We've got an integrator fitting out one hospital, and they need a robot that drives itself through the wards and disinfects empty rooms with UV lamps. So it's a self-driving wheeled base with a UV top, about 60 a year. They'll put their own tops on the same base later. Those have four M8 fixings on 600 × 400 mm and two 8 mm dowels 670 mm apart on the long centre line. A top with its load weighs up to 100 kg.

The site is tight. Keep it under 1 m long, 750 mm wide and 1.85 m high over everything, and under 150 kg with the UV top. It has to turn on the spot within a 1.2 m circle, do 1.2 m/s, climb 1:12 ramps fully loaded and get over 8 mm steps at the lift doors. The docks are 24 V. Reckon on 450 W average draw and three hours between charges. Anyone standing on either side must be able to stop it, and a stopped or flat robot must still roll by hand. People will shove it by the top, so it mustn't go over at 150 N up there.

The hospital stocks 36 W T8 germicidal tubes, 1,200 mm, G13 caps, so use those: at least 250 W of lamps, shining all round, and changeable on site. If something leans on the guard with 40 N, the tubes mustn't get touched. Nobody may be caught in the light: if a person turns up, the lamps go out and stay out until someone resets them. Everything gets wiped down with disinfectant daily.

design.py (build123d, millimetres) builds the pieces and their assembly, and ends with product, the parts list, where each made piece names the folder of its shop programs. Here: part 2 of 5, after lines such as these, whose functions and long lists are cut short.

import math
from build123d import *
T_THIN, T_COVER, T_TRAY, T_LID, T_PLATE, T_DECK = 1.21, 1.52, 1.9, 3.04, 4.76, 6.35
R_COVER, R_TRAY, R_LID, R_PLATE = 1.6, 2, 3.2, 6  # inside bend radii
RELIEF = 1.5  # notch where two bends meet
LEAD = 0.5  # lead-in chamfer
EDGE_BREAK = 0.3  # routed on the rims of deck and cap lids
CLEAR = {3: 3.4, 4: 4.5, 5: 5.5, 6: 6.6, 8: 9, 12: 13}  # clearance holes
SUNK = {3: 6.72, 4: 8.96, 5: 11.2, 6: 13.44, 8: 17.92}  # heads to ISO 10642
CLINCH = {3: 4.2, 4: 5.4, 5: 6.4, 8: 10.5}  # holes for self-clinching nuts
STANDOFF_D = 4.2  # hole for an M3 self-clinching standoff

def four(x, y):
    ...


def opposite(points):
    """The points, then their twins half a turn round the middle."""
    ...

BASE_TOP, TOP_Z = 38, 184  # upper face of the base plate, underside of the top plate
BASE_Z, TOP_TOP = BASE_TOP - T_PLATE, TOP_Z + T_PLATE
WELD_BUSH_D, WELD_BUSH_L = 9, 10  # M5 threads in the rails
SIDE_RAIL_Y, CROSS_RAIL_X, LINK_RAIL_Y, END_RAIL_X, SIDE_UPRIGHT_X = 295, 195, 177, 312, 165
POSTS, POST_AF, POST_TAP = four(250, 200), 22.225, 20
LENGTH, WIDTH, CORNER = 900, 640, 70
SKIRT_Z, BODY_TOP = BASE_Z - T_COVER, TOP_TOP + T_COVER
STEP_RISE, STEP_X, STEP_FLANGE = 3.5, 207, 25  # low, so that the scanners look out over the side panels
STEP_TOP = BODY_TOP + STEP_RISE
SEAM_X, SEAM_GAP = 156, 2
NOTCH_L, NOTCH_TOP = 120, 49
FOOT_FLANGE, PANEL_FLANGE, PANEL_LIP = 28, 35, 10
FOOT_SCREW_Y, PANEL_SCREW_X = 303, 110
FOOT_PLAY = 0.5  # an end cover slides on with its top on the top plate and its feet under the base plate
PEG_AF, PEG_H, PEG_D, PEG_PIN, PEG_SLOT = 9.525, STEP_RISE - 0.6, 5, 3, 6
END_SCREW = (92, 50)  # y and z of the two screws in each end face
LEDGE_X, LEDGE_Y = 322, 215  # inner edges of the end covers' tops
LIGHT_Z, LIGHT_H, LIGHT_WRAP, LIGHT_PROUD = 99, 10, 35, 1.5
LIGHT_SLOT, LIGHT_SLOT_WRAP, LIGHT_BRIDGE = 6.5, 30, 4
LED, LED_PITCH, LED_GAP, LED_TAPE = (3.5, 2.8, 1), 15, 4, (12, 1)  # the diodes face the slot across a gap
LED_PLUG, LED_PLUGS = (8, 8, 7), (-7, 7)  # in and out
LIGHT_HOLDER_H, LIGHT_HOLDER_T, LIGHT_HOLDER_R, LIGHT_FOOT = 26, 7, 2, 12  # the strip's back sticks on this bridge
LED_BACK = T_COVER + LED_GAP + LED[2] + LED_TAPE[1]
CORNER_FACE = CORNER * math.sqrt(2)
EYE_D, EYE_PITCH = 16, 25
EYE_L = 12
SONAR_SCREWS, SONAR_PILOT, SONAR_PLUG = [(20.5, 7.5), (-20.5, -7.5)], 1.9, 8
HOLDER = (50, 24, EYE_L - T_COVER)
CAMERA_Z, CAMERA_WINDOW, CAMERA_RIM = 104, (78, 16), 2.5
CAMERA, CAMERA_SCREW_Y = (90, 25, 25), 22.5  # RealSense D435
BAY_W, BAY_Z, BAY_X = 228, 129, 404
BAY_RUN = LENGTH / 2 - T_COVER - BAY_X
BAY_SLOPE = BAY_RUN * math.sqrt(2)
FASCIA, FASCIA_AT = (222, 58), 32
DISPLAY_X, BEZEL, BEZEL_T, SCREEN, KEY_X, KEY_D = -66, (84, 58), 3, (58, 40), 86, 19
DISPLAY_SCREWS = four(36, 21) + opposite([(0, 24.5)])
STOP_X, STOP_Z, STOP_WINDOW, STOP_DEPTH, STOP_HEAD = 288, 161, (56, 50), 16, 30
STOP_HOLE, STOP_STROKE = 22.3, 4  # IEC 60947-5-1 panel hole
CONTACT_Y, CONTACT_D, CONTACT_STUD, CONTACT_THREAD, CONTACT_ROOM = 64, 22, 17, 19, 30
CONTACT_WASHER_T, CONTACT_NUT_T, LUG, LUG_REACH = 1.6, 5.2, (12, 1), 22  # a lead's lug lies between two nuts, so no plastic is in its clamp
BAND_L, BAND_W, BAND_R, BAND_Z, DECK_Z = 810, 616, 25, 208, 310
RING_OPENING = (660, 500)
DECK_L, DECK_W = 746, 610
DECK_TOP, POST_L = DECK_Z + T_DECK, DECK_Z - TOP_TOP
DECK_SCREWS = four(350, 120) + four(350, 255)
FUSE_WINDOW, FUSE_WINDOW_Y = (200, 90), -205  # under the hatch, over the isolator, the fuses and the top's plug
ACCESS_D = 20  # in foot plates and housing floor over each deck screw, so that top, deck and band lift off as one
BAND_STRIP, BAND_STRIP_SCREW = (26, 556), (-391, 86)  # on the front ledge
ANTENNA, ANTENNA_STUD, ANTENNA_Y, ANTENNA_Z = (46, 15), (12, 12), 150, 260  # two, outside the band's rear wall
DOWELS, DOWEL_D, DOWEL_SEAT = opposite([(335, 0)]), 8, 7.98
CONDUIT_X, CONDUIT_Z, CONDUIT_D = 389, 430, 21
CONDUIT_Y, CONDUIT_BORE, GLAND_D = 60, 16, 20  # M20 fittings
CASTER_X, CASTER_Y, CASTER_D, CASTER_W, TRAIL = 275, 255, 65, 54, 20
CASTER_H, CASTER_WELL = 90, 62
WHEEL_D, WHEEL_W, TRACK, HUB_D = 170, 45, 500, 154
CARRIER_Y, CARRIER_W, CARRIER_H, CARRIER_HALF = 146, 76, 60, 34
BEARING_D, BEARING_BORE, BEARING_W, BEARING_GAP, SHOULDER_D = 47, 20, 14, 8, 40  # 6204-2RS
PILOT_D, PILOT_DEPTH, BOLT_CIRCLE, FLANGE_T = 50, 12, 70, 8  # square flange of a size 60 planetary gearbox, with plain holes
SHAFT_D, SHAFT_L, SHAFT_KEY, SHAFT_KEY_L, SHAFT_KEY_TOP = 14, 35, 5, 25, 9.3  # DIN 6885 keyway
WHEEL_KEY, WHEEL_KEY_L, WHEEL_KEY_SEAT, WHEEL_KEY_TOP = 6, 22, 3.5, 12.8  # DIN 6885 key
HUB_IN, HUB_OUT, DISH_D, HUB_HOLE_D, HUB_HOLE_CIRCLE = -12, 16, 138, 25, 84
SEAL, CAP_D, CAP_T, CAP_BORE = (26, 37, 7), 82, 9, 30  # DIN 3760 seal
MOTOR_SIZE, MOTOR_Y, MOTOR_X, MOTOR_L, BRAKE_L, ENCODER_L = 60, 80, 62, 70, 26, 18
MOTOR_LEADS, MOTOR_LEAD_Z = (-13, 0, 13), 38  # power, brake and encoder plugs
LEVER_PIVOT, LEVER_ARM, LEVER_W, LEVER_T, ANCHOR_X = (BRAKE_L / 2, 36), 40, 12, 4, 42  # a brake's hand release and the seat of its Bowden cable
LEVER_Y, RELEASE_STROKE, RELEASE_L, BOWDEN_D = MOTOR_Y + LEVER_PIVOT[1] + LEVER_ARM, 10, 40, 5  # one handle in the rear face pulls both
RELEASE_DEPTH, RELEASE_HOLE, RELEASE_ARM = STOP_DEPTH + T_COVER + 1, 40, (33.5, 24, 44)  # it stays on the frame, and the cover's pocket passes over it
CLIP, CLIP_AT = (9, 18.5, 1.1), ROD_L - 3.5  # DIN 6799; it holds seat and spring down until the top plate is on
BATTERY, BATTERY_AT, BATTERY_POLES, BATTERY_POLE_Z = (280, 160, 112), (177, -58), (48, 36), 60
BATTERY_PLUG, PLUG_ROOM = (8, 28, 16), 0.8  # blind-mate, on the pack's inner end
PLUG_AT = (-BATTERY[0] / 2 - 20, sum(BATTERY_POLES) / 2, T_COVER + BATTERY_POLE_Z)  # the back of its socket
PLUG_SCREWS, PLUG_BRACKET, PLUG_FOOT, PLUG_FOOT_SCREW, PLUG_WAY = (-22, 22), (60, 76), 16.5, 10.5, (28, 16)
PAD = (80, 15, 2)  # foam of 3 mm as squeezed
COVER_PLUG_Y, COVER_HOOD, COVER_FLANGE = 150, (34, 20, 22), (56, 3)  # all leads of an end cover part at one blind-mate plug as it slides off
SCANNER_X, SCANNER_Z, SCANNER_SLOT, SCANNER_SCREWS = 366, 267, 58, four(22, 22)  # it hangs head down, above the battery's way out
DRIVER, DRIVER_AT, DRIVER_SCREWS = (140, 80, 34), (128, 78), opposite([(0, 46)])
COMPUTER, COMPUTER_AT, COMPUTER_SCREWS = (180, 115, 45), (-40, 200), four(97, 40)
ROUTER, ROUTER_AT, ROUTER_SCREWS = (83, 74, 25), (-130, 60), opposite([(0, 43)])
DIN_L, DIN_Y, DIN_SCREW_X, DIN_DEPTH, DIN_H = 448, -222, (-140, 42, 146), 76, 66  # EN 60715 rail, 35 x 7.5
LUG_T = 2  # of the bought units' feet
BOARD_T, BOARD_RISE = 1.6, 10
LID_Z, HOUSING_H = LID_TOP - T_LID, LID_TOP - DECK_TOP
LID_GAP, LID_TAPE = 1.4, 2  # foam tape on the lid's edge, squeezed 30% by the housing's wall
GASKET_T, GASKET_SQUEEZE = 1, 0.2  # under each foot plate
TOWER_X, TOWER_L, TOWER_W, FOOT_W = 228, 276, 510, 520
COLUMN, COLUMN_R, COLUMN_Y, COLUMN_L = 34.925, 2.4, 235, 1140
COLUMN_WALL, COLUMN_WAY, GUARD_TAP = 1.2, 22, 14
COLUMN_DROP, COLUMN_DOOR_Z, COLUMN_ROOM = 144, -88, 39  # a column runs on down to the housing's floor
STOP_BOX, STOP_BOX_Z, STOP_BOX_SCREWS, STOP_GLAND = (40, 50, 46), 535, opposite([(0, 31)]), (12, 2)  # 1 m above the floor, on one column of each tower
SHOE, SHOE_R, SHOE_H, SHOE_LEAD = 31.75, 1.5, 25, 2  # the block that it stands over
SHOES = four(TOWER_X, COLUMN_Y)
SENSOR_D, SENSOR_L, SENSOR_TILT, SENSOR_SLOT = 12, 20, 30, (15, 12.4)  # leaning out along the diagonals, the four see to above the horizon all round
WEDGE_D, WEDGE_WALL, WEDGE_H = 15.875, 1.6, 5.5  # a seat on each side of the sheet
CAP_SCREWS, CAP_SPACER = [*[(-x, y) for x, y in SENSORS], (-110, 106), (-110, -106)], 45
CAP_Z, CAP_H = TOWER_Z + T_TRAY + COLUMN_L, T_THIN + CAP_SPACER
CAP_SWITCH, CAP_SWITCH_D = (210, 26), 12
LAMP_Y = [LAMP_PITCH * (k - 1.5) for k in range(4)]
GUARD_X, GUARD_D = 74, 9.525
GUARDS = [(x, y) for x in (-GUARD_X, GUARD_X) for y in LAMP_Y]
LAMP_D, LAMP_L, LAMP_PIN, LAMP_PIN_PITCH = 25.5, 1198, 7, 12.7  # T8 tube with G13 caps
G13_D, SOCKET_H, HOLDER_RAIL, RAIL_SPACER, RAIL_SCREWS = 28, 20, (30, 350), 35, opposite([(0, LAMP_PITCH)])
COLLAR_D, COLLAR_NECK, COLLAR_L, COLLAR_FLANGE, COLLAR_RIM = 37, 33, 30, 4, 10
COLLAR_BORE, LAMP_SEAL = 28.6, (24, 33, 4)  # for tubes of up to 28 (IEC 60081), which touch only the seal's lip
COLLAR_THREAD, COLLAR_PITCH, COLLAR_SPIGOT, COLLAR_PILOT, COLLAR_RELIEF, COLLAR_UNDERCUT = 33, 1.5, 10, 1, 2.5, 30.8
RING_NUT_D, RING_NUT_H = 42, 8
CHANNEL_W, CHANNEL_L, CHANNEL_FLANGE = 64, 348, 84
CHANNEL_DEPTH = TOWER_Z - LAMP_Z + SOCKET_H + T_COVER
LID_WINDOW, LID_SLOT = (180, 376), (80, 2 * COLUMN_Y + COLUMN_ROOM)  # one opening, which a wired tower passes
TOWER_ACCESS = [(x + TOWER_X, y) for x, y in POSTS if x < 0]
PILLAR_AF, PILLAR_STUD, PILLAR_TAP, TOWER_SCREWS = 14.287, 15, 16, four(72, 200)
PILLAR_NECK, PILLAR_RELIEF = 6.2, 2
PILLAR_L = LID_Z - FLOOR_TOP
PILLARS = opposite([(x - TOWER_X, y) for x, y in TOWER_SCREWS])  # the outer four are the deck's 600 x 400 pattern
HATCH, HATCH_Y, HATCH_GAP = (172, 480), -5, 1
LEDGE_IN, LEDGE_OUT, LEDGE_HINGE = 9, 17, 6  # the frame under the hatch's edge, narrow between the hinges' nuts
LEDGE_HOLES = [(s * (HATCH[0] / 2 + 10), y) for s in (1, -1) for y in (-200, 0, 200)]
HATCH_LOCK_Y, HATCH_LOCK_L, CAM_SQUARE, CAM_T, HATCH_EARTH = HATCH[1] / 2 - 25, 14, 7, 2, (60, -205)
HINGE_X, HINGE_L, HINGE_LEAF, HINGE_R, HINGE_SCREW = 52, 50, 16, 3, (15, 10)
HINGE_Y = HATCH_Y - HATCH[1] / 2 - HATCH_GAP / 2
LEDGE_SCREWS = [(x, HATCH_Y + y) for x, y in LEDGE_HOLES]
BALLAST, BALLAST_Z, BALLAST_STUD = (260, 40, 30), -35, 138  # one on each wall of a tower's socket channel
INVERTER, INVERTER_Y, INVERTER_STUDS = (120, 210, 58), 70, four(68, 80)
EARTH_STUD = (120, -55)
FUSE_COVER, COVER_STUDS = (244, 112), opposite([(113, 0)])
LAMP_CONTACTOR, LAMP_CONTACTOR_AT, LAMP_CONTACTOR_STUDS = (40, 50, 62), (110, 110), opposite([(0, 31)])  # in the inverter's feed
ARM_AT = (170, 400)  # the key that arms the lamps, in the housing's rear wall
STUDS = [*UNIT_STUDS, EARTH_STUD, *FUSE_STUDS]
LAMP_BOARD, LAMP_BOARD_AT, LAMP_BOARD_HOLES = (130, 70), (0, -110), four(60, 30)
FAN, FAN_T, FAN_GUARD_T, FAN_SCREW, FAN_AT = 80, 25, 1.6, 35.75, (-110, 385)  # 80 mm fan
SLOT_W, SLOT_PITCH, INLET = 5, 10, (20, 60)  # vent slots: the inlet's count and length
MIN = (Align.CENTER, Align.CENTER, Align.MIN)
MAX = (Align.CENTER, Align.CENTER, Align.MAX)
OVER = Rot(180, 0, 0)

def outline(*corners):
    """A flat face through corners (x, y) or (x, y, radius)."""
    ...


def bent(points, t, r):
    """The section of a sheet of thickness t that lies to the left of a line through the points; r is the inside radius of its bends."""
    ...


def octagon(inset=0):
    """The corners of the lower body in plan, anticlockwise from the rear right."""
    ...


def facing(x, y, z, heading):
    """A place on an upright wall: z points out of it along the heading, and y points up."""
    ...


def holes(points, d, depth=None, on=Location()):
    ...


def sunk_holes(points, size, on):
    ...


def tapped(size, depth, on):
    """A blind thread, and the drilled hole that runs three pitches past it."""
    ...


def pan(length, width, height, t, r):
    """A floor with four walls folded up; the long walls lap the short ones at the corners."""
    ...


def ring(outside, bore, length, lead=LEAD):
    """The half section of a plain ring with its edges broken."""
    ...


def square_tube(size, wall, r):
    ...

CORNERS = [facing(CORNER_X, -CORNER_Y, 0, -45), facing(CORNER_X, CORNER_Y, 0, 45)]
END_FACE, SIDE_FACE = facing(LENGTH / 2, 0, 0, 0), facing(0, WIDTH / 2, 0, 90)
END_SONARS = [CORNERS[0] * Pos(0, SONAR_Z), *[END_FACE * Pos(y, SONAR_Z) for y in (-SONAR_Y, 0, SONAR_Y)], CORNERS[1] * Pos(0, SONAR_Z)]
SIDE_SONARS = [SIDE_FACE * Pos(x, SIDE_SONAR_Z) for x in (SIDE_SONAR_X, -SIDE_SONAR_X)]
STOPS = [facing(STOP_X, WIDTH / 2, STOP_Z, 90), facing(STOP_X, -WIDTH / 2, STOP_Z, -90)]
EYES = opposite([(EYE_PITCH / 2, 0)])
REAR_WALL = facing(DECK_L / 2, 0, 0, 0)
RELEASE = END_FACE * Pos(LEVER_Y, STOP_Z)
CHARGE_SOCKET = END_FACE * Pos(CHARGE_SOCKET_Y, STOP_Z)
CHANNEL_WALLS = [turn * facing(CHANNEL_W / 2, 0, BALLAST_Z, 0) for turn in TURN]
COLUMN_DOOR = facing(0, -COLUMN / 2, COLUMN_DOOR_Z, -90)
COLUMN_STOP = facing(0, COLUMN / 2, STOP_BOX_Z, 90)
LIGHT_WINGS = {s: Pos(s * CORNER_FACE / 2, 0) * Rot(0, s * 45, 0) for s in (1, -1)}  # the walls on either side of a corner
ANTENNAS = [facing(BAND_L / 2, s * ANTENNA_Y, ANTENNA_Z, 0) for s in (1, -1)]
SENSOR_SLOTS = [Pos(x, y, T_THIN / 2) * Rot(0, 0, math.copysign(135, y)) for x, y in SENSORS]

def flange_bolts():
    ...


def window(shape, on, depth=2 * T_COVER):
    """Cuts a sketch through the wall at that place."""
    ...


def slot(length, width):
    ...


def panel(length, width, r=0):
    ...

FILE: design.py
def end_skirt():
    """The wall round one end, with its raised steps, feet, caster notches, light slots and sonar eyes."""
    y, start, notch, plan = WIDTH / 2, SEAM_X + SEAM_GAP / 2, CASTER_X - NOTCH_L / 2, octagon()
    extrude(Pos(0, 0, SKIRT_Z) * bent([(notch, -y), plan[6], plan[7], plan[0], plan[1], (notch, y)], T_COVER, R_COVER), BODY_TOP - SKIRT_Z)
    for side in (1, -1):
        foot = [(side * (y - FOOT_FLANGE), SKIRT_Z - FOOT_PLAY), (side * y, SKIRT_Z - FOOT_PLAY), (side * y, BODY_TOP)]
        step = [(side * y, BODY_TOP), (side * y, STEP_TOP), (side * (y - STEP_FLANGE), STEP_TOP)]
        extrude(Plane.YZ.offset(start) * bent(foot[::side], T_COVER, R_COVER), notch - start)
        extrude(Plane.YZ.offset(start) * bent(step[::side], T_COVER, R_COVER), STEP_X - start)
        window(panel(NOTCH_L, 2 * (NOTCH_TOP - SKIRT_Z)), facing(CASTER_X, side * y, SKIRT_Z, side * 90))
        wrap = slot(2 * LIGHT_SLOT_WRAP, LIGHT_SLOT)
        window(wrap, facing(plan[1][0], side * y, LIGHT_Z, side * 90))
        window(wrap, facing(LENGTH / 2, side * plan[0][1], LIGHT_Z, 0))
    for corner in CORNERS:
        for side in (1, -1):
            window(panel(CORNER_FACE / 2, LIGHT_SLOT), corner * Pos(side * (CORNER_FACE / 4 + LIGHT_BRIDGE / 2), LIGHT_Z), 5)
    for sonar in END_SONARS:
        holes(EYES, EYE_D + 0.5, 2 * T_COVER, sonar)
    holes([(side * END_SCREW[0], END_SCREW[1]) for side in (1, -1)], CLEAR[5], 2 * T_COVER, END_FACE)


def make_front_skirt():
    with BuildPart() as skirt:
        end_skirt()
        window(panel(BAY_W, 2 * (BODY_TOP - BAY_Z)), END_FACE * Pos(0, BODY_TOP))
        window(slot(*CAMERA_WINDOW), END_FACE * Pos(0, CAMERA_Z))
    return skirt.part


def make_rear_skirt():
    with BuildPart() as skirt:
        end_skirt()
        for place in (*STOPS, RELEASE):
            window(panel(*STOP_WINDOW, 1), place)
        holes([(0, 0)], STOP_HOLE, 2 * T_COVER, CHARGE_SOCKET)
        holes([(side * CONTACT_Y, CAMERA_Z) for side in (1, -1)], CONTACT_ROOM, 2 * T_COVER, END_FACE)
    return skirt.part


def cover_top():
    plan = octagon(T_COVER)
    half = [(*plan[0], R_COVER), (*plan[1], R_COVER), (STEP_X, plan[1][1], 0), (STEP_X, LEDGE_Y, 5), (LEDGE_X, LEDGE_Y, 15), (LEDGE_X, SCANNER_SLOT / 2, 5),
            (SCANNER_X + SCANNER_SLOT / 2, SCANNER_SLOT / 2, SCANNER_SLOT / 2)]
    extrude(outline(*half, *[(x, -y, r) for x, y, r in half[::-1]]), T_COVER)


def make_front_top():
    with BuildPart() as top:
        cover_top()
        window(panel(LENGTH - 2 * BAY_X, BAY_W), Pos(LENGTH / 2, 0))
    return top.part


def make_rear_top():
    with BuildPart() as top:
        cover_top()
    return top.part


def display_cut(screen, depth):
    window(panel(*screen, 1), Pos(DISPLAY_X, FASCIA_AT), depth)
    holes(DISPLAY_SCREWS, CLEAR[3], depth, Pos(DISPLAY_X, FASCIA_AT))


def make_control_bay():
    """Built on its slope: x across, y up the slope, z out of it."""
    x, c = BAY_W / 2, math.sqrt(0.5)
    rise, lip, end = (TOP_TOP - BAY_Z) * c, (TOP_TOP - BAY_Z - BAY_RUN) * c, BAY_SLOPE - 2
    cheek = outline((R_COVER, R_COVER), (end, R_COVER), (BAY_SLOPE + lip - 0.5, lip + 0.5), (rise, rise))
    with BuildPart() as bay:
        extrude(Plane.YZ * bent([(BAY_SLOPE + lip, lip), (BAY_SLOPE, 0), (0, 0)], T_COVER, R_COVER), x - R_COVER - RELIEF, both=True)
        extrude(Plane.XZ.offset(-R_COVER) * bent([(x, R_COVER), (x, 0), (0, 0)], T_COVER, R_COVER), R_COVER - end)
        extrude(Plane.XZ.offset(-R_COVER) * bent([(0, 0), (-x, 0), (-x, R_COVER)], T_COVER, R_COVER), R_COVER - end)
        extrude(Plane.YZ.offset(x) * cheek, T_COVER)
        extrude(Plane.YZ.offset(-x) * cheek, -T_COVER)
        display_cut((SCREEN[0] + 1, SCREEN[1] + 1), 2 * T_COVER)
        holes([(KEY_X, FASCIA_AT)], KEY_D + 0.3, 2 * T_COVER)
    return bay.part


def make_fascia():
    with BuildPart() as fascia:
        extrude(Pos(0, FASCIA_AT) * panel(*FASCIA, 2), T_THIN)
        display_cut((SCREEN[0] + 1, SCREEN[1] + 1), 2 * T_THIN)
        holes([(KEY_X, FASCIA_AT)], KEY_D + 0.3)
    return fascia.part


def make_display_bezel():
    with BuildPart() as bezel:
        extrude(panel(*BEZEL, 2), BEZEL_T)
        window(panel(SCREEN[0] + 1, SCREEN[1] + 1, 1), Location(), 2 * BEZEL_T)
        holes(DISPLAY_SCREWS, CLEAR[3])
    return bezel.part


def make_camera_rim():
    with BuildPart() as rim:
        extrude(slot(CAMERA_WINDOW[0] + 2 * CAMERA_RIM, CAMERA_WINDOW[1] + 2 * CAMERA_RIM), T_THIN)
        window(slot(*CAMERA_WINDOW), Location())
    return rim.part


def pocket(hole):
    """A back with two sides and a floor; the cover's top is its ceiling."""
    x, y, front = STOP_WINDOW[0] / 2, STOP_WINDOW[1] / 2, STOP_DEPTH - T_COVER
    top, edge = TOP_TOP - STOP_Z, R_COVER + RELIEF
    with BuildPart() as recess:
        extrude(Plane.XZ.offset(-top) * bent([(x, front), (x, 0), (-x, 0), (-x, front)], T_COVER, R_COVER), top + y - edge)
        extrude(Plane.YZ * bent([(0, 0), (-y, 0), (-y, front)], T_COVER, R_COVER), x - edge, both=True)
        holes([(0, 0)], hole)
    return recess.part


def make_stop_pocket():
    return pocket(STOP_HOLE)


def make_release_pocket():
    return pocket(RELEASE_HOLE)


def make_side_panel():
    x, y = SEAM_X - SEAM_GAP / 2, WIDTH / 2
    edge, low = R_COVER + T_COVER + RELIEF, BASE_TOP + 3
    with BuildPart() as side:
        extrude(Plane.YZ * bent([(y - FOOT_FLANGE, SKIRT_Z), (y, SKIRT_Z), (y, STEP_TOP), (y - PANEL_FLANGE, STEP_TOP)], T_COVER, R_COVER), x - edge, both=True)
        extrude(Pos(0, 0, low) * bent([(x, y - PANEL_LIP), (x, y), (-x, y), (-x, y - PANEL_LIP)], T_COVER, R_COVER), STEP_TOP - edge - low)
        for sonar in SIDE_SONARS:
            holes(EYES, EYE_D + 0.5, 2 * T_COVER, sonar)
        holes([(s * PANEL_SCREW_X, FOOT_SCREW_Y) for s in (1, -1)], CLEAR[5], 2 * T_COVER, Pos(0, 0, SKIRT_Z))
        for s in (1, -1):
            window(slot(PANEL_FLANGE + PEG_SLOT, PEG_SLOT), Pos(s * PANEL_SCREW_X, SIDE_RAIL_Y - PANEL_FLANGE / 2, STEP_TOP) * Rot(0, 0, 90))
    return side.part


def corner_strip(depth, t, wrap, r):
    """The section of a strip that follows a corner from that depth under the skin inward, wrap past each edge."""
    x, run = CORNER_FACE / 2 - depth * math.tan(math.radians(22.5)), wrap * math.sqrt(0.5)
    return Plane.XZ * bent([(x + run, -depth - run), (x, -depth), (-x, -depth), (-x - run, -depth - run)], t, r)


def make_light_diffuser():
    with BuildPart() as diffuser:
        extrude(corner_strip(-LIGHT_PROUD, LIGHT_PROUD, LIGHT_WRAP, R_COVER + T_COVER), LIGHT_H / 2, both=True)
        fillet(diffuser.edges().filter_by(lambda edge: abs(edge.length - LIGHT_PROUD) < 0.01), 4)
    return diffuser.part


def make_light_holder():
    """A bridge behind a corner's slot, on a foot at each end, with windows for the strip's plugs; its origin is on the skin."""
    wrap = LIGHT_WRAP + 1 + LIGHT_FOOT
    foot = LED_BACK * math.tan(math.radians(22.5)) + wrap - LIGHT_FOOT / 2
    with BuildPart() as holder:
        extrude(corner_strip(LED_BACK, LIGHT_HOLDER_T, wrap, LIGHT_HOLDER_R), LIGHT_HOLDER_H / 2, both=True)
        with Locations(*[wing * Pos(s * foot, 0, -T_COVER) for s, wing in LIGHT_WINGS.items()]):
            Box(LIGHT_FOOT, LIGHT_HOLDER_H, LED_BACK - T_COVER, align=MAX)
        for x in LED_PLUGS:
            window(panel(LED_PLUG[0] + 1, LED_PLUG[1] + 1), Pos(x, 0, -LED_BACK), 2 * LIGHT_HOLDER_T)
    return holder.part


def make_sonar_holder():
    with BuildPart() as holder:
        extrude(panel(*HOLDER[:2], 3), HOLDER[2])
        holes(EYES, EYE_D + 0.5)
        holes(SONAR_SCREWS, SONAR_PILOT)
    return holder.part


def make_band():
    x, y = BAND_L / 2, BAND_W / 2
    with BuildPart() as band:
        extrude(bent([(x, 0.1), (x, y), (-x, y), (-x, -y), (x, -y), (x, -0.1)], T_COVER, BAND_R - T_COVER), DECK_Z - BAND_Z)
        for antenna in ANTENNAS:
            holes([(0, -BAND_Z)], ANTENNA_STUD[0] + 0.3, 2 * T_COVER, antenna)
    return band.part


def make_band_ring():
    with BuildPart() as rim:
        with BuildSketch():
            RectangleRounded(BAND_L - 2 * T_COVER, BAND_W - 2 * T_COVER, BAND_R - T_COVER)
            RectangleRounded(*RING_OPENING, 20, mode=Mode.SUBTRACT)
        extrude(amount=T_COVER)
        holes([*DECK_SCREWS, BAND_STRIP_SCREW], CLINCH[5])
        holes([(CONDUIT_X, CONDUIT_Y)], GLAND_D + 0.3)
    return rim.part


def make_band_strip():
    with BuildPart() as strip:
        extrude(panel(*BAND_STRIP, 1), T_COVER)
        holes([(0, BAND_STRIP_SCREW[1])], CLEAR[5])
    return strip.part


def make_deck():
    with BuildPart() as deck:
        extrude(panel(DECK_L, DECK_W, 3), T_DECK)
        chamfer(deck.edges().group_by(Axis.Z)[-1], EDGE_BREAK)
        sunk_holes(POSTS, 8, Pos(0, 0, T_DECK))
        sunk_holes(DECK_SCREWS, 5, Pos(0, 0, T_DECK))
        holes(PILLARS + SHOES, CLINCH[8])
        window(panel(*FUSE_WINDOW, 10), Pos(0, FUSE_WINDOW_Y), 2 * T_DECK)
        holes(DOWELS, DOWEL_SEAT)
    return deck.part


# ---- UV top

def make_housing():
    wall = REAR_WALL * Pos(0, -DECK_TOP)
    with BuildPart() as housing:
        pan(DECK_L, DECK_W, HOUSING_H, T_COVER, R_COVER)
        holes(PILLARS + SHOES, CLEAR[8])
        holes(POSTS, ACCESS_D)
        window(panel(*FUSE_WINDOW, 10), Pos(0, FUSE_WINDOW_Y))
        holes(DOWELS, DOWEL_D + 0.3)
        holes(STUDS, 4)
        holes(LAMP_BOARD_HOLES, STANDOFF_D, on=Pos(*LAMP_BOARD_AT))
        holes([(CONDUIT_Y, CONDUIT_Z)], GLAND_D + 0.3, 2 * T_COVER, wall)
        holes([ARM_AT], KEY_D + 0.3, 2 * T_COVER, wall)
        holes(four(FAN_SCREW, FAN_SCREW), CLEAR[4], 2 * T_COVER, wall * Pos(*FAN_AT))
        with BuildSketch(Plane(wall * Pos(*FAN_AT))):
            for k in range(-3, 4):
                with Locations((0, k * SLOT_PITCH)):
                    SlotOverall(round(2 * math.sqrt(37 ** 2 - (k * SLOT_PITCH) ** 2)), SLOT_W)
        with BuildSketch(Plane(facing(-TOWER_X, DECK_W / 2, HOUSING_H / 2, 90))):
            with GridLocations(SLOT_PITCH, 0, INLET[0], 1):
                SlotOverall(INLET[1], SLOT_W, rotation=90)
        extrude(amount=-T_COVER, mode=Mode.SUBTRACT)
    return housing.part


def hinge_screws(side):
    """In the lid (side -1) or in the hatch (side 1)."""
    return [(x + u, HINGE_Y + side * HINGE_SCREW[1]) for x in (-HINGE_X, HINGE_X) for u in (-HINGE_SCREW[0], HINGE_SCREW[0])]


def tower_opening():
    with BuildSketch() as opening:
        RectangleRounded(*LID_WINDOW, 5)
        RectangleRounded(*LID_SLOT, 5)
    return opening.sketch


def lid_outline(grown=0):
    inset = 2 * (T_COVER + LID_GAP - grown)
    return panel(DECK_L - inset, DECK_W - inset, 1 + grown)


def make_lid():
    with BuildPart() as lid:
        extrude(lid_outline(), T_LID)
        for x in (-TOWER_X, TOWER_X):
            window(tower_opening(), Pos(x, 0), 2 * T_LID)
        window(panel(HATCH[0] + 2 * HATCH_GAP, HATCH[1] + 2 * HATCH_GAP, 3), Pos(0, HATCH_Y), 2 * T_LID)
        holes(PILLARS, CLEAR[6])
        holes([EARTH_STUD], 4)
        holes(hinge_screws(-1), CLINCH[3])
        sunk_holes(LEDGE_SCREWS, 3, Pos(0, 0, T_LID))
    return lid.part


def make_hatch():
    with BuildPart() as hatch:
        extrude(panel(*HATCH, 2), T_TRAY)
        holes(hinge_screws(1), CLINCH[3], on=Pos(0, -HATCH_Y))
        holes([(0, HATCH_LOCK_Y)], KEY_D + 0.3)
        holes([HATCH_EARTH], 4)
    return hatch.part


def make_hatch_ledge():
    x, y, hinge = HATCH[0] / 2, HATCH[1] / 2, HINGE_Y - HATCH_Y

    def edge(out, near):
        return outline((x + out, near, 3), (x + out, y + out, 3), (-x - out, y + out, 3), (-x - out, near, 3))

    with BuildPart() as ledge:
        extrude(edge(LEDGE_OUT, hinge - LEDGE_HINGE), T_LID)
        window(edge(-LEDGE_IN, hinge + LEDGE_HINGE), Location(), 2 * T_LID)
        holes(LEDGE_HOLES, CLINCH[3])
    return ledge.part


def make_fuse_cover():
    with BuildPart() as cover:
        extrude(panel(*FUSE_COVER, 6), T_LID)
        holes(COVER_STUDS, CLEAR[4])
    return cover.part


def make_pillar():
    with BuildPart() as pillar:
        with BuildSketch():
            RegularPolygon(PILLAR_AF / 2, 6, major_radius=False)
        extrude(amount=PILLAR_L)
        revolve(Plane.XZ * outline((0, 0), (PILLAR_NECK / 2, 0), (PILLAR_NECK / 2, -PILLAR_RELIEF), (4, -PILLAR_RELIEF), (4, 0.8 - PILLAR_STUD), (3.2, -PILLAR_STUD), (0, -PILLAR_STUD)), Axis.Z)
        tapped(6, PILLAR_TAP, Pos(0, 0, PILLAR_L))
    return pillar.part


def tower_holes():
    holes([(0, y) for y in LAMP_Y], COLLAR_THREAD + 0.3)
    holes(GUARDS, CLEAR[5])


def make_foot_plate():
    with BuildPart() as foot:
        extrude(panel(TOWER_L, FOOT_W, 2), T_TRAY)
        tower_holes()
        holes(TOWER_SCREWS, CLEAR[6])
        holes(TOWER_ACCESS, ACCESS_D)
        for side in (1, -1):
            window(panel(COLUMN + 0.3, COLUMN + 0.3, COLUMN_R), Pos(0, side * COLUMN_Y))
    return foot.part


def make_foot_gasket():
    with BuildPart() as gasket:
        extrude(panel(TOWER_L, FOOT_W, 2), GASKET_T)
        window(tower_opening(), Location())
        holes(TOWER_SCREWS, CLEAR[6])
    return gasket.part


def make_column():
    with BuildPart() as column:
        extrude(Pos(0, 0, -COLUMN_DROP) * square_tube(COLUMN, COLUMN_WALL, COLUMN_R), COLUMN_DROP + COLUMN_L)
        holes([(0, 0)], COLUMN_WAY, COLUMN / 2, COLUMN_DOOR)
    return column.part


def make_stop_column():
    """A column with threads and a cable way for a stop box on its outer face."""
    with BuildPart() as column:
        add(make_column())
        holes(STOP_BOX_SCREWS, WELD_BUSH_D, COLUMN / 2, COLUMN_STOP)
        holes([(0, 0)], STOP_GLAND[0] + 0.3, COLUMN / 2, COLUMN_STOP)
    return column.part


def make_column_shoe():
    top = SHOE / 2 - SHOE_LEAD
    with BuildPart() as shoe:
        extrude(panel(SHOE, SHOE, SHOE_R), SHOE_H)
        revolve(Plane.XZ * outline((0, 0), (top + SHOE_H, 0), (top, SHOE_H), (0, SHOE_H)), Axis.Z, mode=Mode.INTERSECT)
        holes([(0, 0)], CLEAR[8])
    return shoe.part


def make_cap_pan():
    with BuildPart() as cap:
        pan(TOWER_L, TOWER_W, CAP_H, T_THIN, R_COVER)
        tower_holes()
        holes(opposite([(0, COLUMN_Y)]), COLUMN_WAY)
        holes(CAP_SCREWS + RAIL_SCREWS, CLEAR[4])
        for place in SENSOR_SLOTS:
            window(slot(*SENSOR_SLOT), place)
        holes([(-CAP_SWITCH[0], CAP_SWITCH[1])], CAP_SWITCH_D + 0.2, 2 * T_THIN, facing(-TOWER_L / 2, 0, 0, 180))
    return cap.part


def make_sensor_seat():
    with BuildPart() as seat:
        Cylinder(WEDGE_D / 2, 2 * WEDGE_H, align=MIN)
        Hole(WEDGE_D / 2 - WEDGE_WALL)
        split(bisect_by=Plane(Pos(0, 0, WEDGE_H) * Rot(0, -SENSOR_TILT, 0)), keep=Keep.BOTTOM)
    return seat.part

def make_cap_lid():
    with BuildPart() as lid:
        extrude(panel(TOWER_L, TOWER_W, 2), T_THIN)
        chamfer(lid.edges().group_by(Axis.Z)[-1], EDGE_BREAK)
        holes(CAP_SCREWS, 4)
    return lid.part


def make_guard_rod():
    with BuildPart() as rod:
        Cylinder(GUARD_D / 2, COLUMN_L, align=MIN)
        tapped(5, GUARD_TAP, Pos(0, 0, COLUMN_L))
        tapped(5, GUARD_TAP, OVER)
    return rod.part


def make_lamp_collar():
    bore, rim, neck, thread, undercut = COLLAR_BORE / 2, COLLAR_D / 2, COLLAR_NECK / 2, COLLAR_THREAD / 2, COLLAR_UNDERCUT / 2
    waist, relief, seal, floor = COLLAR_L - COLLAR_RIM, -COLLAR_PILOT - COLLAR_RELIEF, LAMP_SEAL[1] / 2, COLLAR_L - LAMP_SEAL[2]
    with BuildPart() as collar:
        revolve(Plane.XZ * outline((bore + LEAD, -COLLAR_SPIGOT), (thread - 0.9, -COLLAR_SPIGOT), (thread, 0.9 - COLLAR_SPIGOT), (thread, relief), (undercut, relief),
                                   (undercut, -COLLAR_PILOT), (thread, -COLLAR_PILOT), (thread, 0), (rim, 0), (rim, COLLAR_FLANGE), (neck, COLLAR_FLANGE), (neck, waist),
                                   (rim, waist), (rim, COLLAR_L - LEAD), (rim - LEAD, COLLAR_L), (seal + LEAD, COLLAR_L), (seal, COLLAR_L - LEAD), (seal, floor),
                                   (bore, floor), (bore, LEAD - COLLAR_SPIGOT)), Axis.Z)
    return collar.part


def make_holder_rail():
    with BuildPart() as strip:
        extrude(panel(*HOLDER_RAIL, 3), T_LID)
        holes([(0, y) for y in LAMP_Y] + RAIL_SCREWS, CLEAR[4])
    return strip.part


def make_socket_channel():
    x, low = CHANNEL_W / 2, -CHANNEL_DEPTH
    with BuildPart() as channel:
        extrude(Plane.XZ * bent([(-CHANNEL_FLANGE, -T_COVER), (-x, -T_COVER), (-x, low), (x, low), (x, -T_COVER), (CHANNEL_FLANGE, -T_COVER)], T_COVER, R_COVER),
                CHANNEL_L / 2, both=True)
        holes(GUARDS, CLEAR[5])
        holes([(0, y) for y in LAMP_Y], CLEAR[4])
        holes([(0, 0)], 4)
        for wall in CHANNEL_WALLS:
            holes(opposite([(BALLAST_STUD, 0)]), 4, 2 * T_COVER, wall)
    return channel.part


# ---- Standard parts

def hex_socket(af, top, depth):
    with BuildSketch(Plane.XY.offset(top)) as key:
        RegularPolygon(af / 2, 6, major_radius=False)
    extrude(key.sketch, -depth, mode=Mode.SUBTRACT)


def shank(d, length):
    return [(0, -length), (0.39 * d, -length), (d / 2, 0.11 * d - length)]


def make_cap_screw(d, length):
    head, key = {3: (5.5, 2.5), 4: (7, 3), 5: (8.5, 4), 6: (10, 5), 8: (13, 6)}[d]
    with BuildPart() as screw:
        revolve(Plane.XZ * outline(*shank(d, length), (d / 2, 0), (head / 2, 0), (head / 2, 0.9 * d), (0.45 * head, d), (0, d)), Axis.Z)
        hex_socket(key, d, 0.55 * d)
    return screw.part


def make_button_screw(d, length):
    head, key = {3: (5.7, 2), 4: (7.6, 2.5), 5: (9.5, 3), 6: (10.5, 4)}[d]
    with BuildPart() as screw:
        revolve(Plane.XZ * outline(*shank(d, length), (d / 2, 0), (head / 2, 0), (head / 2, 0.2 * d, 0.2 * d), (0.65 * key, 0.55 * d), (0, 0.55 * d)), Axis.Z)
        hex_socket(key, 0.55 * d, 0.33 * d)
    return screw.part


def make_sunk_screw(d, length):
    with BuildPart() as screw:
        revolve(Plane.XZ * outline(*shank(d, length), (d / 2, (d - SUNK[d]) / 2), (SUNK[d] / 2, 0), (0, 0)), Axis.Z)
        hex_socket({3: 2, 4: 2.5, 5: 3, 6: 4, 8: 5}[d], 0, 0.44 * d)
    return screw.part


def make_tapping_screw():
    with BuildPart() as screw:
        revolve(Plane.XZ * outline((0, -6.5), (0.2, -6.5), (1.1, -4.74), (1.1, 0), (2.1, 0), (2.1, 1.06), (1.4, 1.83), (0, 1.83)), Axis.Z)
    return screw.part


def make_nut(d, af, height):
    with BuildPart() as nut:
        with BuildSketch():
            RegularPolygon(af / 2, 6, major_radius=False)
        extrude(amount=height)
        edge = 0.06 * af
        revolve(Plane.XZ * outline((d / 2, 0), (af / 2, 0), (0.6 * af, edge * min(1, height / af * 5)), (0.6 * af, height - edge * min(1, height / af * 5)), (af / 2, height), (d / 2, height)),
                Axis.Z, mode=Mode.INTERSECT)
    return nut.part


def make_lock_nut(d, af, height, collar):
    with BuildPart() as nut:
        add(make_nut(d, af, height))
        revolve(Plane.XZ * outline((d / 2, height), (0.47 * af, height), (0.47 * af, height + collar / 2), (0.4 * af, height + collar), (d / 2, height + collar)), Axis.Z)
    return nut.part


def make_clinch_nut(d):
    # Its knurled ring and the undercut that the sheet flows into are left off
    body, height, shank = {3: (6.3, 1.5, 0.9), 4: (7.9, 2, 0.9), 5: (8.7, 2, 0.9), 8: (12.7, 5.5, 1.4)}[d]
    with BuildPart() as nut:
        Cylinder(body / 2, height, align=MIN)
        Cylinder(CLINCH[d] / 2, shank, align=MAX)
        Hole(d / 2)
    return nut.part


def make_pin(d, length):
    with BuildPart() as pin:
        Cylinder(d / 2, length, align=MIN)
        chamfer(pin.edges().filter_by(GeomType.CIRCLE), 0.1 * d)
    return pin.part


def make_e_clip():
    groove, outside, t = CLIP
    with BuildPart() as clip:
        with BuildSketch():
            Circle(outside / 2)
            Circle(groove / 2, mode=Mode.SUBTRACT)
            with Locations((outside / 2, 0)):
                Rectangle(outside, 0.85 * groove, mode=Mode.SUBTRACT)
        extrude(amount=t)
    return clip.part


def make_stud():
    with BuildPart() as stud:
        Cylinder(2, 10, align=MIN)
        chamfer(stud.edges().sort_by(Axis.Z)[-1], 0.45)
    return stud.part


def make_spacer_bolt(length):
    with BuildPart() as bolt:
        with BuildSketch():
            RegularPolygon(4, 6, major_radius=False)
        extrude(amount=length)
        Cylinder(2.5, 10, align=MAX)
        holes([(0, 0)], 5, 11, Pos(0, 0, length))
    return bolt.part


def make_hex_spacer(length):
    with BuildPart() as spacer:
        with BuildSketch():
            RegularPolygon(3.5, 6, major_radius=False)
        extrude(amount=length)
        for end in (Pos(0, 0, length), OVER):
            holes([(0, 0)], 4, 11, end)
    return spacer.part


def make_thumb_nut():
    with BuildPart() as nut:
        revolve(Plane.XZ * outline((2, 0), (4, 0), (4, 5.2), (8, 5.2), (8, 9.2), (2, 9.2)), Axis.Z)
    return nut.part


def make_ring_nut():
    with BuildPart() as nut:
        revolve(ring(RING_NUT_D, COLLAR_THREAD, RING_NUT_H), Axis.Z)  # its knurl is left off
    return nut.part


def make_ring_lug():
    with BuildPart() as lug:
        Cylinder(LUG[0] / 2, LUG[1], align=MIN)
        with Locations((0, LUG_REACH / 2, 0)):
            Box(5, LUG_REACH, LUG[1], align=MIN)
        with Locations(Pos(0, LUG_REACH, LUG[1] / 2) * Rot(90, 0, 0)):
            Cylinder(3, 10, align=MIN)
        holes([(0, 0)], 6.4)
    return lug.part


def make_lamp_seal():
    lip, case, top = LAMP_SEAL[0] / 2, LAMP_SEAL[1] / 2, LAMP_SEAL[2]
    with BuildPart() as seal:
        revolve(Plane.XZ * outline((case - 2, 0), (case, 0), (case, top), (case - 1, top), (case - 1, 1.5), (lip + 1, top), (lip, top)), Axis.Z)
    return seal.part


def make_tape(outside, inside, t):
    """Foam tape laid all round an edge."""
    with BuildPart() as tape:
        extrude(outside, t)
        window(inside, Location(), 2 * t)
    return tape.part


def make_access_plug():
    r = ACCESS_D / 2
    with BuildPart() as bung:
        revolve(Plane.XZ * outline((0, -1), (r + 1, -1), (r + 1, 0), (r, 0), (r, T_TRAY), (r + 2, T_TRAY), (r + 1, T_TRAY + 1), (0, T_TRAY + 1)), Axis.Z)
    return bung.part


def make_battery_pad():
    with BuildPart() as pad:
        Box(*PAD, align=MIN)
    return pad.part


def make_wheel_key():
    with BuildPart() as key:
        extrude(slot(WHEEL_KEY_L, WHEEL_KEY), WHEEL_KEY)
    return key.part


def make_shaft_seal():
    lip, case = SEAL[0] / 2, SEAL[1] / 2
    with BuildPart() as seal:
        revolve(Plane.XZ * outline((case, 0), (case, SEAL[2]), (lip + 0.8, SEAL[2]), (lip + 0.8, 3), (lip, 2), (lip + 1, 0.5), (lip + 2.2, 0.5), (lip + 2.2, 5.5),
                                   (case - 1.5, 5.5), (case - 1.5, 0)), Axis.Z)
    return seal.part


def make_grommet(length, width, t, r):
    with BuildPart() as grommet:
        extrude(panel(length, width, r), t)
        for z in (-1, t):
            extrude(Pos(0, 0, z) * panel(length + 2, width + 2, r + 1), 1)
        window(panel(length - 4, width - 4, r - 2), Location(), 2 * t + 2)
    return grommet.part


# ---- Bought units

def motor_section(size=MOTOR_SIZE):
    a, c = size / 2, size / 2 - 9
    return Plane.YZ * outline((a, -c), (a, c), (c, a), (-c, a), (-a, c), (-a, -c), (-c, -a), (c, -a))


def motor_plug(x, lane):
    with Locations((x, lane, MOTOR_SIZE / 2)):
        Box(14, 11, 14, align=MIN)


def make_gearbox():
    """The output face lies at z = 0, and the motor sits along +x."""
    elbow = MOTOR_Y - CARRIER_Y
    with BuildPart() as case:
        extrude(panel(MOTOR_SIZE, MOTOR_SIZE, 3), -FLANGE_T)
        Cylinder(PILOT_D / 2, 3, align=MIN)
        Cylinder(MOTOR_SIZE / 2 - 1, -elbow, align=MAX)
        extrude(Plane.XZ * Pos(0, elbow) * panel(MOTOR_SIZE, MOTOR_SIZE, 4), MOTOR_SIZE / 2, both=True)
        with Locations(Pos(0, 0, elbow) * Rot(0, 90, 0)):
            Cylinder(25, MOTOR_X, align=MIN)
        extrude(Plane.YZ.offset(MOTOR_X) * Pos(0, elbow) * panel(MOTOR_SIZE, MOTOR_SIZE, 3), -20)
        holes(flange_bolts(), CLEAR[5], FLANGE_T)
        revolve(Plane.XZ * outline((0, 3), (8.55, 3), (8.55, -12), (22, -12), (22, -44), (8.55, -44), (8.55, elbow - 10), (0, elbow - 10)), Axis.Z, mode=Mode.SUBTRACT)
        with Locations(Pos(0, 0, elbow) * Rot(0, 90, 0)):
            Cylinder(SHAFT_D / 2 + 0.05, MOTOR_X, align=MIN, mode=Mode.SUBTRACT)
    return case.part


def make_gearbox_shaft():
    elbow, r = MOTOR_Y - CARRIER_Y, SHAFT_D / 2 - 0.005
    with BuildPart() as output:
        revolve(Plane.XZ * outline((0, SHAFT_L), (r - LEAD, SHAFT_L), (r, SHAFT_L - LEAD), (r, 3), (8.5, 3), (8.5, -12.1), (21.5, -12.1), (21.5, -43.9), (8.5, -43.9), (8.5, elbow - 9), (0, elbow - 9)), Axis.Z)
        extrude(Plane.YZ * Pos(0, SHAFT_L - 2.5 - SHAFT_KEY_L / 2) * slot(SHAFT_KEY_L, SHAFT_KEY).rotate(Axis.Z, 90), SHAFT_KEY_TOP - 0.3)
    return output.part


def make_motor():
    with BuildPart() as stator:
        extrude(Plane.YZ * panel(MOTOR_SIZE, MOTOR_SIZE, 3), 7)
        extrude(motor_section(), MOTOR_L)
        for y, z in flange_bolts():
            with Locations(Pos(7, y, z) * Rot(0, 90, 0)):
                Cylinder(3.5, 4, align=MIN)
        motor_plug(MOTOR_L - 25, MOTOR_LEADS[0])
        revolve(outline((0, 0), (0, 7.05), (10, 7.05), (10, 15.5), (MOTOR_L - 10, 15.5), (MOTOR_L - 10, 5.05), (MOTOR_L, 5.05), (MOTOR_L, 0)), Axis.X, mode=Mode.SUBTRACT)
    return stator.part


def make_motor_rotor():
    with BuildPart() as rotor:
        revolve(outline((9.5 - MOTOR_X, 0), (9.5 - MOTOR_X, 7), (10.1, 7), (10.1, 15), (MOTOR_L - 10.1, 15), (MOTOR_L - 10.1, 5), (MOTOR_L + BRAKE_L + 10, 5), (MOTOR_L + BRAKE_L + 10, 0)), Axis.X)
    return rotor.part


def make_brake():
    (x, y), side, tip = LEVER_PIVOT, MOTOR_SIZE / 2, LEVER_PIVOT[1] + LEVER_ARM
    with BuildPart() as brake:
        extrude(motor_section(MOTOR_SIZE), BRAKE_L)
        motor_plug(BRAKE_L / 2, MOTOR_LEADS[1])
        holes([(0, 0)], 10.1, on=Plane.YZ.location)
        with Locations(*[(x, y, s * (LEVER_W / 2 + 1.6)) for s in (1, -1)]):
            Box(12, 2 * (y - side), 3)
        with Locations((x, y, 0)):
            Cylinder(2, LEVER_W + 1)
        extrude(outline((BRAKE_L - 5, side), (BRAKE_L, side), (ANCHOR_X + 4, tip - 16), (ANCHOR_X + 4, tip + 8), (ANCHOR_X, tip + 8), (ANCHOR_X, tip - 14), (BRAKE_L - 5, y)),
                LEVER_W / 2, both=True)
        holes([(tip, 0)], BOWDEN_D + 0.5, on=Plane.YZ.location)
    return brake.part


def make_brake_lever():
    """Its origin is its pivot; the cam that lifts the armature lies inside the brake."""
    with BuildPart() as lever:
        Cylinder(5, LEVER_W)
        with Locations((0, (LEVER_ARM + 6) / 2, 0)):
            Box(LEVER_T, LEVER_ARM + 6, LEVER_W)
        Hole(2.05)
    return lever.part


def make_wheel_hub():
    bore, dish, rim, side = BEARING_BORE / 2, DISH_D / 2, HUB_D / 2, WHEEL_W / 2
    with BuildPart() as hub:
        revolve(Plane.XZ * outline((bore + LEAD, HUB_IN), (dish, HUB_IN), (dish, 1 - side), (dish + 1, -side), (rim, -side), (rim, side), (dish + 1, side),
                                   (dish, side - 1), (dish, HUB_OUT), (bore + LEAD, HUB_OUT), (bore, HUB_OUT - LEAD), (bore, HUB_IN + LEAD)), Axis.Z)
        with PolarLocations(HUB_HOLE_CIRCLE / 2, 6):
            Hole(HUB_HOLE_D / 2)
        with Locations((WHEEL_KEY_TOP / 2, 0, 0)):
            Box(WHEEL_KEY_TOP, WHEEL_KEY, WHEEL_W, mode=Mode.SUBTRACT)
    return hub.part


def make_tyre():
    side = WHEEL_W / 2
    with BuildPart() as tyre:
        revolve(Plane.XZ * outline((HUB_D / 2, -side), (WHEEL_D / 2, -side, 5), (WHEEL_D / 2, side, 5), (HUB_D / 2, side)), Axis.Z)
    return tyre.part


def make_encoder():
    with BuildPart() as encoder:
        extrude(motor_section(), ENCODER_L)
        chamfer(encoder.faces().sort_by(Axis.X)[-1].edges(), 2)
        motor_plug(8, MOTOR_LEADS[2])
        holes([(0, 0)], 10.1, 12, Plane.YZ.location)
    return encoder.part


def make_caster_stem():
    with BuildPart() as stem:
        revolve(Plane.XZ * outline((0, -18), (13, -18), (13, -14), (8, -14), (8, -6), (22, -6), (22, -2), (20, 0), (6, 0), (6, 24), (5, 25), (0, 25)), Axis.Z)
    return stem.part


def make_caster_fork():
    """Its origin is the mounting face, on the swivel axis."""
    axle, pin = CASTER_D / 2 - CASTER_H, CASTER_W / 2
    with BuildPart() as fork:
        revolve(Plane.XZ * outline((0, -18.5), (13.1, -18.5), (13.1, -13.95), (8.05, -13.95), (8.05, -6.05), (24, -6.05), (24, -20), (21, -23), (0, -23)), Axis.Z)
        extrude(Plane.XZ * outline((18, -22), (-22, -22), (-TRAIL - 13, axle - 12, 11), (-TRAIL + 11, axle - 12, 11)), 6.5, both=True)
        revolve(Pos(-TRAIL, 0, axle) * outline((0, -pin), (5, -pin), (7, 1.5 - pin), (7, 2.9 - pin), (4, 2.9 - pin), (4, pin - 2.9), (7, pin - 2.9), (7, pin - 1.5), (5, pin), (0, pin)),
                Axis((-TRAIL, 0, axle), (0, 1, 0)))
    return fork.part


def make_caster_wheel():
    width, r = CASTER_W / 2 - 6.6, CASTER_D / 2
    with BuildPart() as wheel:
        revolve(Plane.XZ * outline((4.05, 0), (r, 0, 4), (r, width, 5), (r - 9, width), (r - 11, width - 3), (4.05, width - 3)), Axis.Z)
    return wheel.part


def make_battery():
    with BuildPart() as pack:
        Box(*BATTERY, align=MIN)
        fillet(pack.edges(), 3)
        with Locations((-BATTERY[0] / 2, sum(BATTERY_POLES) / 2, BATTERY_POLE_Z)):
            Box(2 * BATTERY_PLUG[0], *BATTERY_PLUG[1:])
    return pack.part


def make_cover_plug():
    """Its flange lies on z = 0, and the leads enter the sides of its hood."""
    with BuildPart() as hood:
        extrude(panel(COVER_FLANGE[0], COVER_HOOD[1], 3), COVER_FLANGE[1])
        extrude(panel(*COVER_HOOD[:2], 1), COVER_HOOD[2])
        extrude(panel(*BATTERY_PLUG[1:]), COVER_HOOD[2] + BATTERY_PLUG[0])
        holes(opposite([(CAMERA_SCREW_Y, 0)]), CLEAR[3])
    return hood.part


def make_battery_socket():
    """Its back lies at z = 0, and the plug comes down on it; an end cover's socket has the same shell."""
    floor, (_, width, height) = -PLUG_AT[0] - BATTERY[0] / 2 - BATTERY_PLUG[0], BATTERY_PLUG
    with BuildPart() as socket:
        extrude(panel(56, height + 6, 3), 10)
        extrude(panel(width + 6, height + 6, 2), floor + 6)
        extrude(Pos(0, 0, floor) * panel(width + 2 * PLUG_ROOM, height + 2 * PLUG_ROOM), 6, mode=Mode.SUBTRACT)
        holes([(y, 0) for y in PLUG_SCREWS], 4)
    return socket.part


def make_scanner():
    with BuildPart() as scanner:
        extrude(panel(60, 60, 6), 50)
        revolve(Plane.XZ * outline((0, 50), (27, 50), (27, 54), (23, 80), (24, 80), (24, 86), (0, 86)), Axis.Z)
        with Locations(Pos(0, 30, 12) * Rot(-90, 0, 0)):
            Cylinder(7, 12, align=MIN)
        holes(SCANNER_SCREWS, 3, 8)
    return scanner.part


def make_depth_camera():
    with BuildPart() as camera:
        extrude(slot(*CAMERA[:2]), CAMERA[2])
        holes([(x, 0) for x in (-29, -9, 12, 29)], 9, 1.5, Pos(0, 0, CAMERA[2]))
        holes(opposite([(CAMERA_SCREW_Y, 0)]), 3, 6)
    return camera.part


def make_sonar():
    """Its origin is the face of its eyes."""
    with BuildPart() as sonar:
        with Locations(*EYES):
            Cylinder(EYE_D / 2, EYE_L, align=MAX)
        holes(EYES, EYE_D - 4, 1.5)
        with Locations((0, 0, -EYE_L)):
            Box(46, 21, BOARD_T, align=MAX)
            Box(24, 7, SONAR_PLUG, align=MAX)
        holes(SONAR_SCREWS, 2.4)
    return sonar.part


def make_light_strip():
    """Its diodes face the skin, and its adhesive back and its plugs face inward."""
    front = LED_BACK - LED_TAPE[1]
    with BuildPart() as strip:
        extrude(corner_strip(front, LED_TAPE[1], LIGHT_WRAP, LIGHT_HOLDER_R + LIGHT_HOLDER_T), LED_TAPE[0] / 2, both=True)
        with Locations((0, 0, -front)), GridLocations(LED_PITCH, 0, 6, 1):
            Box(*LED, align=MIN)
        with Locations(*[wing * Pos(s * 1.25 * LED_PITCH, 0, -front) for s, wing in LIGHT_WINGS.items()]), GridLocations(LED_PITCH, 0, 2, 1):
            Box(*LED, align=MIN)
        with Locations(*[(x, 0, -LED_BACK) for x in LED_PLUGS]):
            Box(*LED_PLUG, align=MAX)
    return strip.part


def make_display():
    with BuildPart() as display:
        Box(80, 56, 8, align=MAX)
        extrude(panel(*SCREEN, 1), T_COVER + T_THIN + 1)
        holes(DISPLAY_SCREWS, 3, 7)
    return display.part


def barrel(d, length, bezel, height):
    """A threaded barrel behind the panel at z = 0, and its bezel in front."""
    revolve(Plane.XZ * outline((0, -length), (d / 2 - 1, -length), (d / 2, 1 - length), (d / 2, 0), (bezel / 2, 0), (bezel / 2, height - 1), (bezel / 2 - 1, height), (0, height)), Axis.Z)


def make_key_switch():
    with BuildPart() as switch:
        barrel(KEY_D, 28, 24, 5)
        extrude(Plane.XZ * outline((-4, 5), (4, 5), (11, 12, 3), (9, 22, 4), (-9, 22, 4), (-11, 12, 3)), 2.5, both=True)
    return switch.part


def make_stop_switch():
    with BuildPart() as switch:
        barrel(22, 34, 28, 8)
        revolve(Plane.XZ * outline((0, -14), (8, -14), (8, 0), (6.05, 0), (6.05, 8), (0, 8)), Axis.Z, mode=Mode.SUBTRACT)
    return switch.part


def make_stop_button():
    r, rim = STOP_HEAD / 2, 8 + STOP_STROKE
    with BuildPart() as button:
        revolve(Plane.XZ * outline((0, -4), (7.9, -4), (7.9, 0), (6, 0), (6, rim), (r, rim), (r, rim + 11, 3), (0, rim + 12.5)), Axis.Z)
    return button.part


def make_stop_box():
    """Its back lies on a column at z = 0, with a gland for its lead; the button slides in its front."""
    seat = STOP_BOX[2] - 8
    with BuildPart() as box:
        footed(STOP_BOX, STOP_BOX_SCREWS)
        Cylinder(STOP_GLAND[0] / 2, STOP_GLAND[1], align=MAX)
        revolve(Plane.XZ * outline((0, seat - 14), (8, seat - 14), (8, seat), (6.05, seat), (6.05, seat + 8), (0, seat + 8)), Axis.Z, mode=Mode.SUBTRACT)
    return box.part


def make_cap_switch():
    with BuildPart() as switch:
        barrel(CAP_SWITCH_D, 18, 15, 3)
        revolve(Plane.XZ * outline((0, 3), (4, 3), (4, 10, 2), (0, 10)), Axis.Z)
    return switch.part


def make_motion_sensor():
    with BuildPart() as sensor:
        barrel(SENSOR_D, SENSOR_L, 15, 1.5)
        revolve(Plane.XZ * outline((0, 1.5), (6, 1.5), (6, 6, 4.4), (0, 6)), Axis.Z)
    return sensor.part


def make_antenna():
    (d, height), (stud, length) = ANTENNA, ANTENNA_STUD
    with BuildPart() as puck:
        revolve(Plane.XZ * outline((0, -length), (stud / 2, -length), (stud / 2, 0), (d / 2, 0), (d / 2 - 2, height, 6), (0, height)), Axis.Z)
    return puck.part


def make_release_barrel():
    with BuildPart() as guide:
        barrel(22, RELEASE_L, 28, 3)
        revolve(Plane.XZ * outline((0, -4 - RELEASE_STROKE), (8, -4 - RELEASE_STROKE), (8, 0), (6.05, 0), (6.05, 3), (0, 3)), Axis.Z, mode=Mode.SUBTRACT)
        Cylinder(6.5, RELEASE_L, align=MAX, mode=Mode.SUBTRACT)
    return guide.part


def make_release_handle():
    grip = RELEASE_DEPTH - 6
    with BuildPart() as handle:
        revolve(Plane.XZ * outline((0, -4 - RELEASE_STROKE), (7.9, -4 - RELEASE_STROKE), (7.9, -RELEASE_STROKE), (6, -RELEASE_STROKE), (6, grip), (0, grip)), Axis.Z)
        extrude(Pos(0, 0, grip) * Rot(0, 0, 90) * slot(36, 14), RELEASE_DEPTH - grip)
        fillet(handle.faces().sort_by(Axis.Z)[-1].edges(), 2)
    return handle.part


def make_charge_socket():
    with BuildPart() as socket:
        barrel(22, 30, 28, 2)
        holes([(0, 0)], 18, 1, Pos(0, 0, 2))
    return socket.part


def make_lock_barrel():
    with BuildPart() as case:
        barrel(KEY_D, HATCH_LOCK_L, 23, 2)
        with Locations((0, 0, 2)):
            CounterBoreHole(6.05, 7.05, 1.5)
    return case.part


def make_lock_plug():
    end = -HATCH_LOCK_L - 0.1
    with BuildPart() as core:
        revolve(Plane.XZ * outline((0, end), (6, end), (6, 0.5), (7, 0.5), (7, 2), (0, 2)), Axis.Z)
        extrude(Pos(0, 0, end) * panel(CAM_SQUARE, CAM_SQUARE), 0.2 - CAM_T)
        holes([(0, 0)], 5, 10, Pos(0, 0, end + 0.2 - CAM_T) * OVER)
        window(panel(2, 8), Pos(0, 0, 2), 6)
    return core.part


def make_lock_cam():
    """It is cranked up to the underside of the ledge."""
    low, ledge = -HATCH_LOCK_L - 0.1, -2 * T_LID
    with BuildPart() as cam:
        extrude(Plane.YZ * bent([(25, ledge), (17.5, ledge), (13.5, low), (-8, low)], CAM_T, 1), 6, both=True)
        window(panel(CAM_SQUARE + 0.1, CAM_SQUARE + 0.1), Pos(0, 0, low))
    return cam.part


def footed(size, spots):
    """A case on a foot plate with holes for M4."""
    x, y = (max(size[k] / 2, max(p[k] for p in spots) + 6) for k in (0, 1))
    extrude(panel(2 * x, 2 * y, 3), LUG_T)
    extrude(panel(*size[:2], 3), size[2])
    holes(spots, CLEAR[4])


def fins(size, count):
    with Locations((0, 0, size[2])):
        with GridLocations(0, size[1] / (count + 1), 1, count):
            Box(0.6 * size[0], size[1] / (count + 1) / 2, 8, align=MAX, mode=Mode.SUBTRACT)


def make_servo_driver():
    with BuildPart() as driver:
        footed(DRIVER, DRIVER_SCREWS)
        fins(DRIVER, 8)
        for lane in MOTOR_LEADS[::2]:
            with Locations((-DRIVER[0] / 2, MOTOR_Y + lane - DRIVER_AT[1], DRIVER[2] - 8)):
                Box(12, 20, 10)
        for end, y in ((1, -25), (1, 0), (1, 25), (-1, -25)):
            with Locations((end * (DRIVER[0] / 2 - 12), y, DRIVER[2])):
                Box(12, 18, 10)
    return driver.part


def make_computer():
    with BuildPart() as computer:
        footed(COMPUTER, COMPUTER_SCREWS)
        fins(COMPUTER, 12)
        for x in (-60, -20, 20, 60):
            with Locations((x, -COMPUTER[1] / 2, 22)):
                Box(16, 12, 13)
    return computer.part


def make_router():
    with BuildPart() as router:
        footed(ROUTER, ROUTER_SCREWS)
        with Locations((0, 0, ROUTER[2])), GridLocations(44, 36, 2, 2):
            Box(16, 14, 8)
        with Locations((0, 0, ROUTER[2])), GridLocations(0, 36, 1, 2):
            Cylinder(3.2, 8)
    return router.part


def make_din_rail(length, screws):
    with BuildPart() as din:
        extrude(Plane.YZ * bent([(-17.5, 6.5), (-13.5, 6.5), (-13.5, 0), (13.5, 0), (13.5, 6.5), (17.5, 6.5)], 1, 0.8), length / 2, both=True)
        holes([(x, 0) for x in screws], CLEAR[4])
    return din.part


def make_din_unit(width, length=DIN_DEPTH, height=DIN_H):
    """A relay, fuse holder, terminal block or converter that clips on the rail; its terminals face +z."""
    y = length / 2
    half = [(17.5, 7.5), (17.5, 6.5), (16.8, 6.5), (16.8, 4), (y, 4), (y, height - 8), (y - 16, height - 8), (y - 16, height)]
    with BuildPart() as unit:
        extrude(Plane.YZ * outline(*half, *[(-u, v) for u, v in half[::-1]]), width / 2, both=True)
        with Locations((0, 0, height - 8)), GridLocations(11, length - 16, int(width // 11), 2):
            Hole(2.5, 3)
    return unit.part


def make_isolator():
    with BuildPart() as isolator:
        add(make_din_unit(54))
        extrude(Pos(0, 0, DIN_H) * panel(40, 10, 3), 12)
    return isolator.part


def make_inverter():
    with BuildPart() as inverter:
        footed(INVERTER, INVERTER_STUDS)
        fins(INVERTER, 16)
    return inverter.part


def make_lamp_contactor():
    with BuildPart() as contactor:
        footed(LAMP_CONTACTOR, LAMP_CONTACTOR_STUDS)
    return contactor.part


def make_ballast():
    with BuildPart() as ballast:
        footed(BALLAST, opposite([(BALLAST_STUD, 0)]))
    return ballast.part


def make_fan():
    with BuildPart() as fan:
        extrude(panel(FAN, FAN, 4), FAN_T)
        Hole(FAN / 2 - 2)
        Cylinder(16, FAN_T, align=MIN)
        with PolarLocations(0, 2, angular_range=180):
            Box(FAN - 2, 4, 2, align=MIN)
        with PolarLocations(25.5, 7), Locations(Pos(0, 0, 14) * Rot(40, 0, 0)):
            Box(21, 18, 1)
        holes(four(FAN_SCREW, FAN_SCREW), 4.4)
    return fan.part


def make_fan_guard():
    with BuildPart() as guard:
        with BuildSketch():
            for r in range(FAN // 2 - 2, 7, -6):
                Circle(r + 0.8)
                Circle(r - 0.8, mode=Mode.SUBTRACT)
            with PolarLocations(0, 2, 45, 180):
                Rectangle(FAN_SCREW * math.sqrt(8), 1.6)
            with Locations(*four(FAN_SCREW, FAN_SCREW)):
                Circle(4)
        extrude(amount=FAN_GUARD_T)
        holes(four(FAN_SCREW, FAN_SCREW), CLEAR[4])
    return guard.part


def make_lamp():
    r = LAMP_D / 2
    with BuildPart() as lamp:
        revolve(Plane.XZ * outline((0, 0), (r, 0, 1.5), (r, LAMP_L, 1.5), (0, LAMP_L)), Axis.Z)
        with Locations(*[(x, 0, -LAMP_PIN) for x in (-LAMP_PIN_PITCH / 2, LAMP_PIN_PITCH / 2)]):
            Cylinder(1.2, LAMP_L + 2 * LAMP_PIN, align=MIN)
    return lamp.part


def pin_holes():
    with Locations(*opposite([(LAMP_PIN_PITCH / 2, 0)])):
        CounterSinkHole(1.2, 3, LAMP_PIN + 1, 90)


def make_lamp_socket():
    """The lamp stands on z = 0."""
    with BuildPart() as socket:
        Cylinder(G13_D / 2, SOCKET_H, align=MAX)
        chamfer(socket.edges().filter_by(GeomType.CIRCLE), 1)
        pin_holes()
        holes([(0, 0)], 4, 9, Pos(0, 0, -SOCKET_H))
    return socket.part
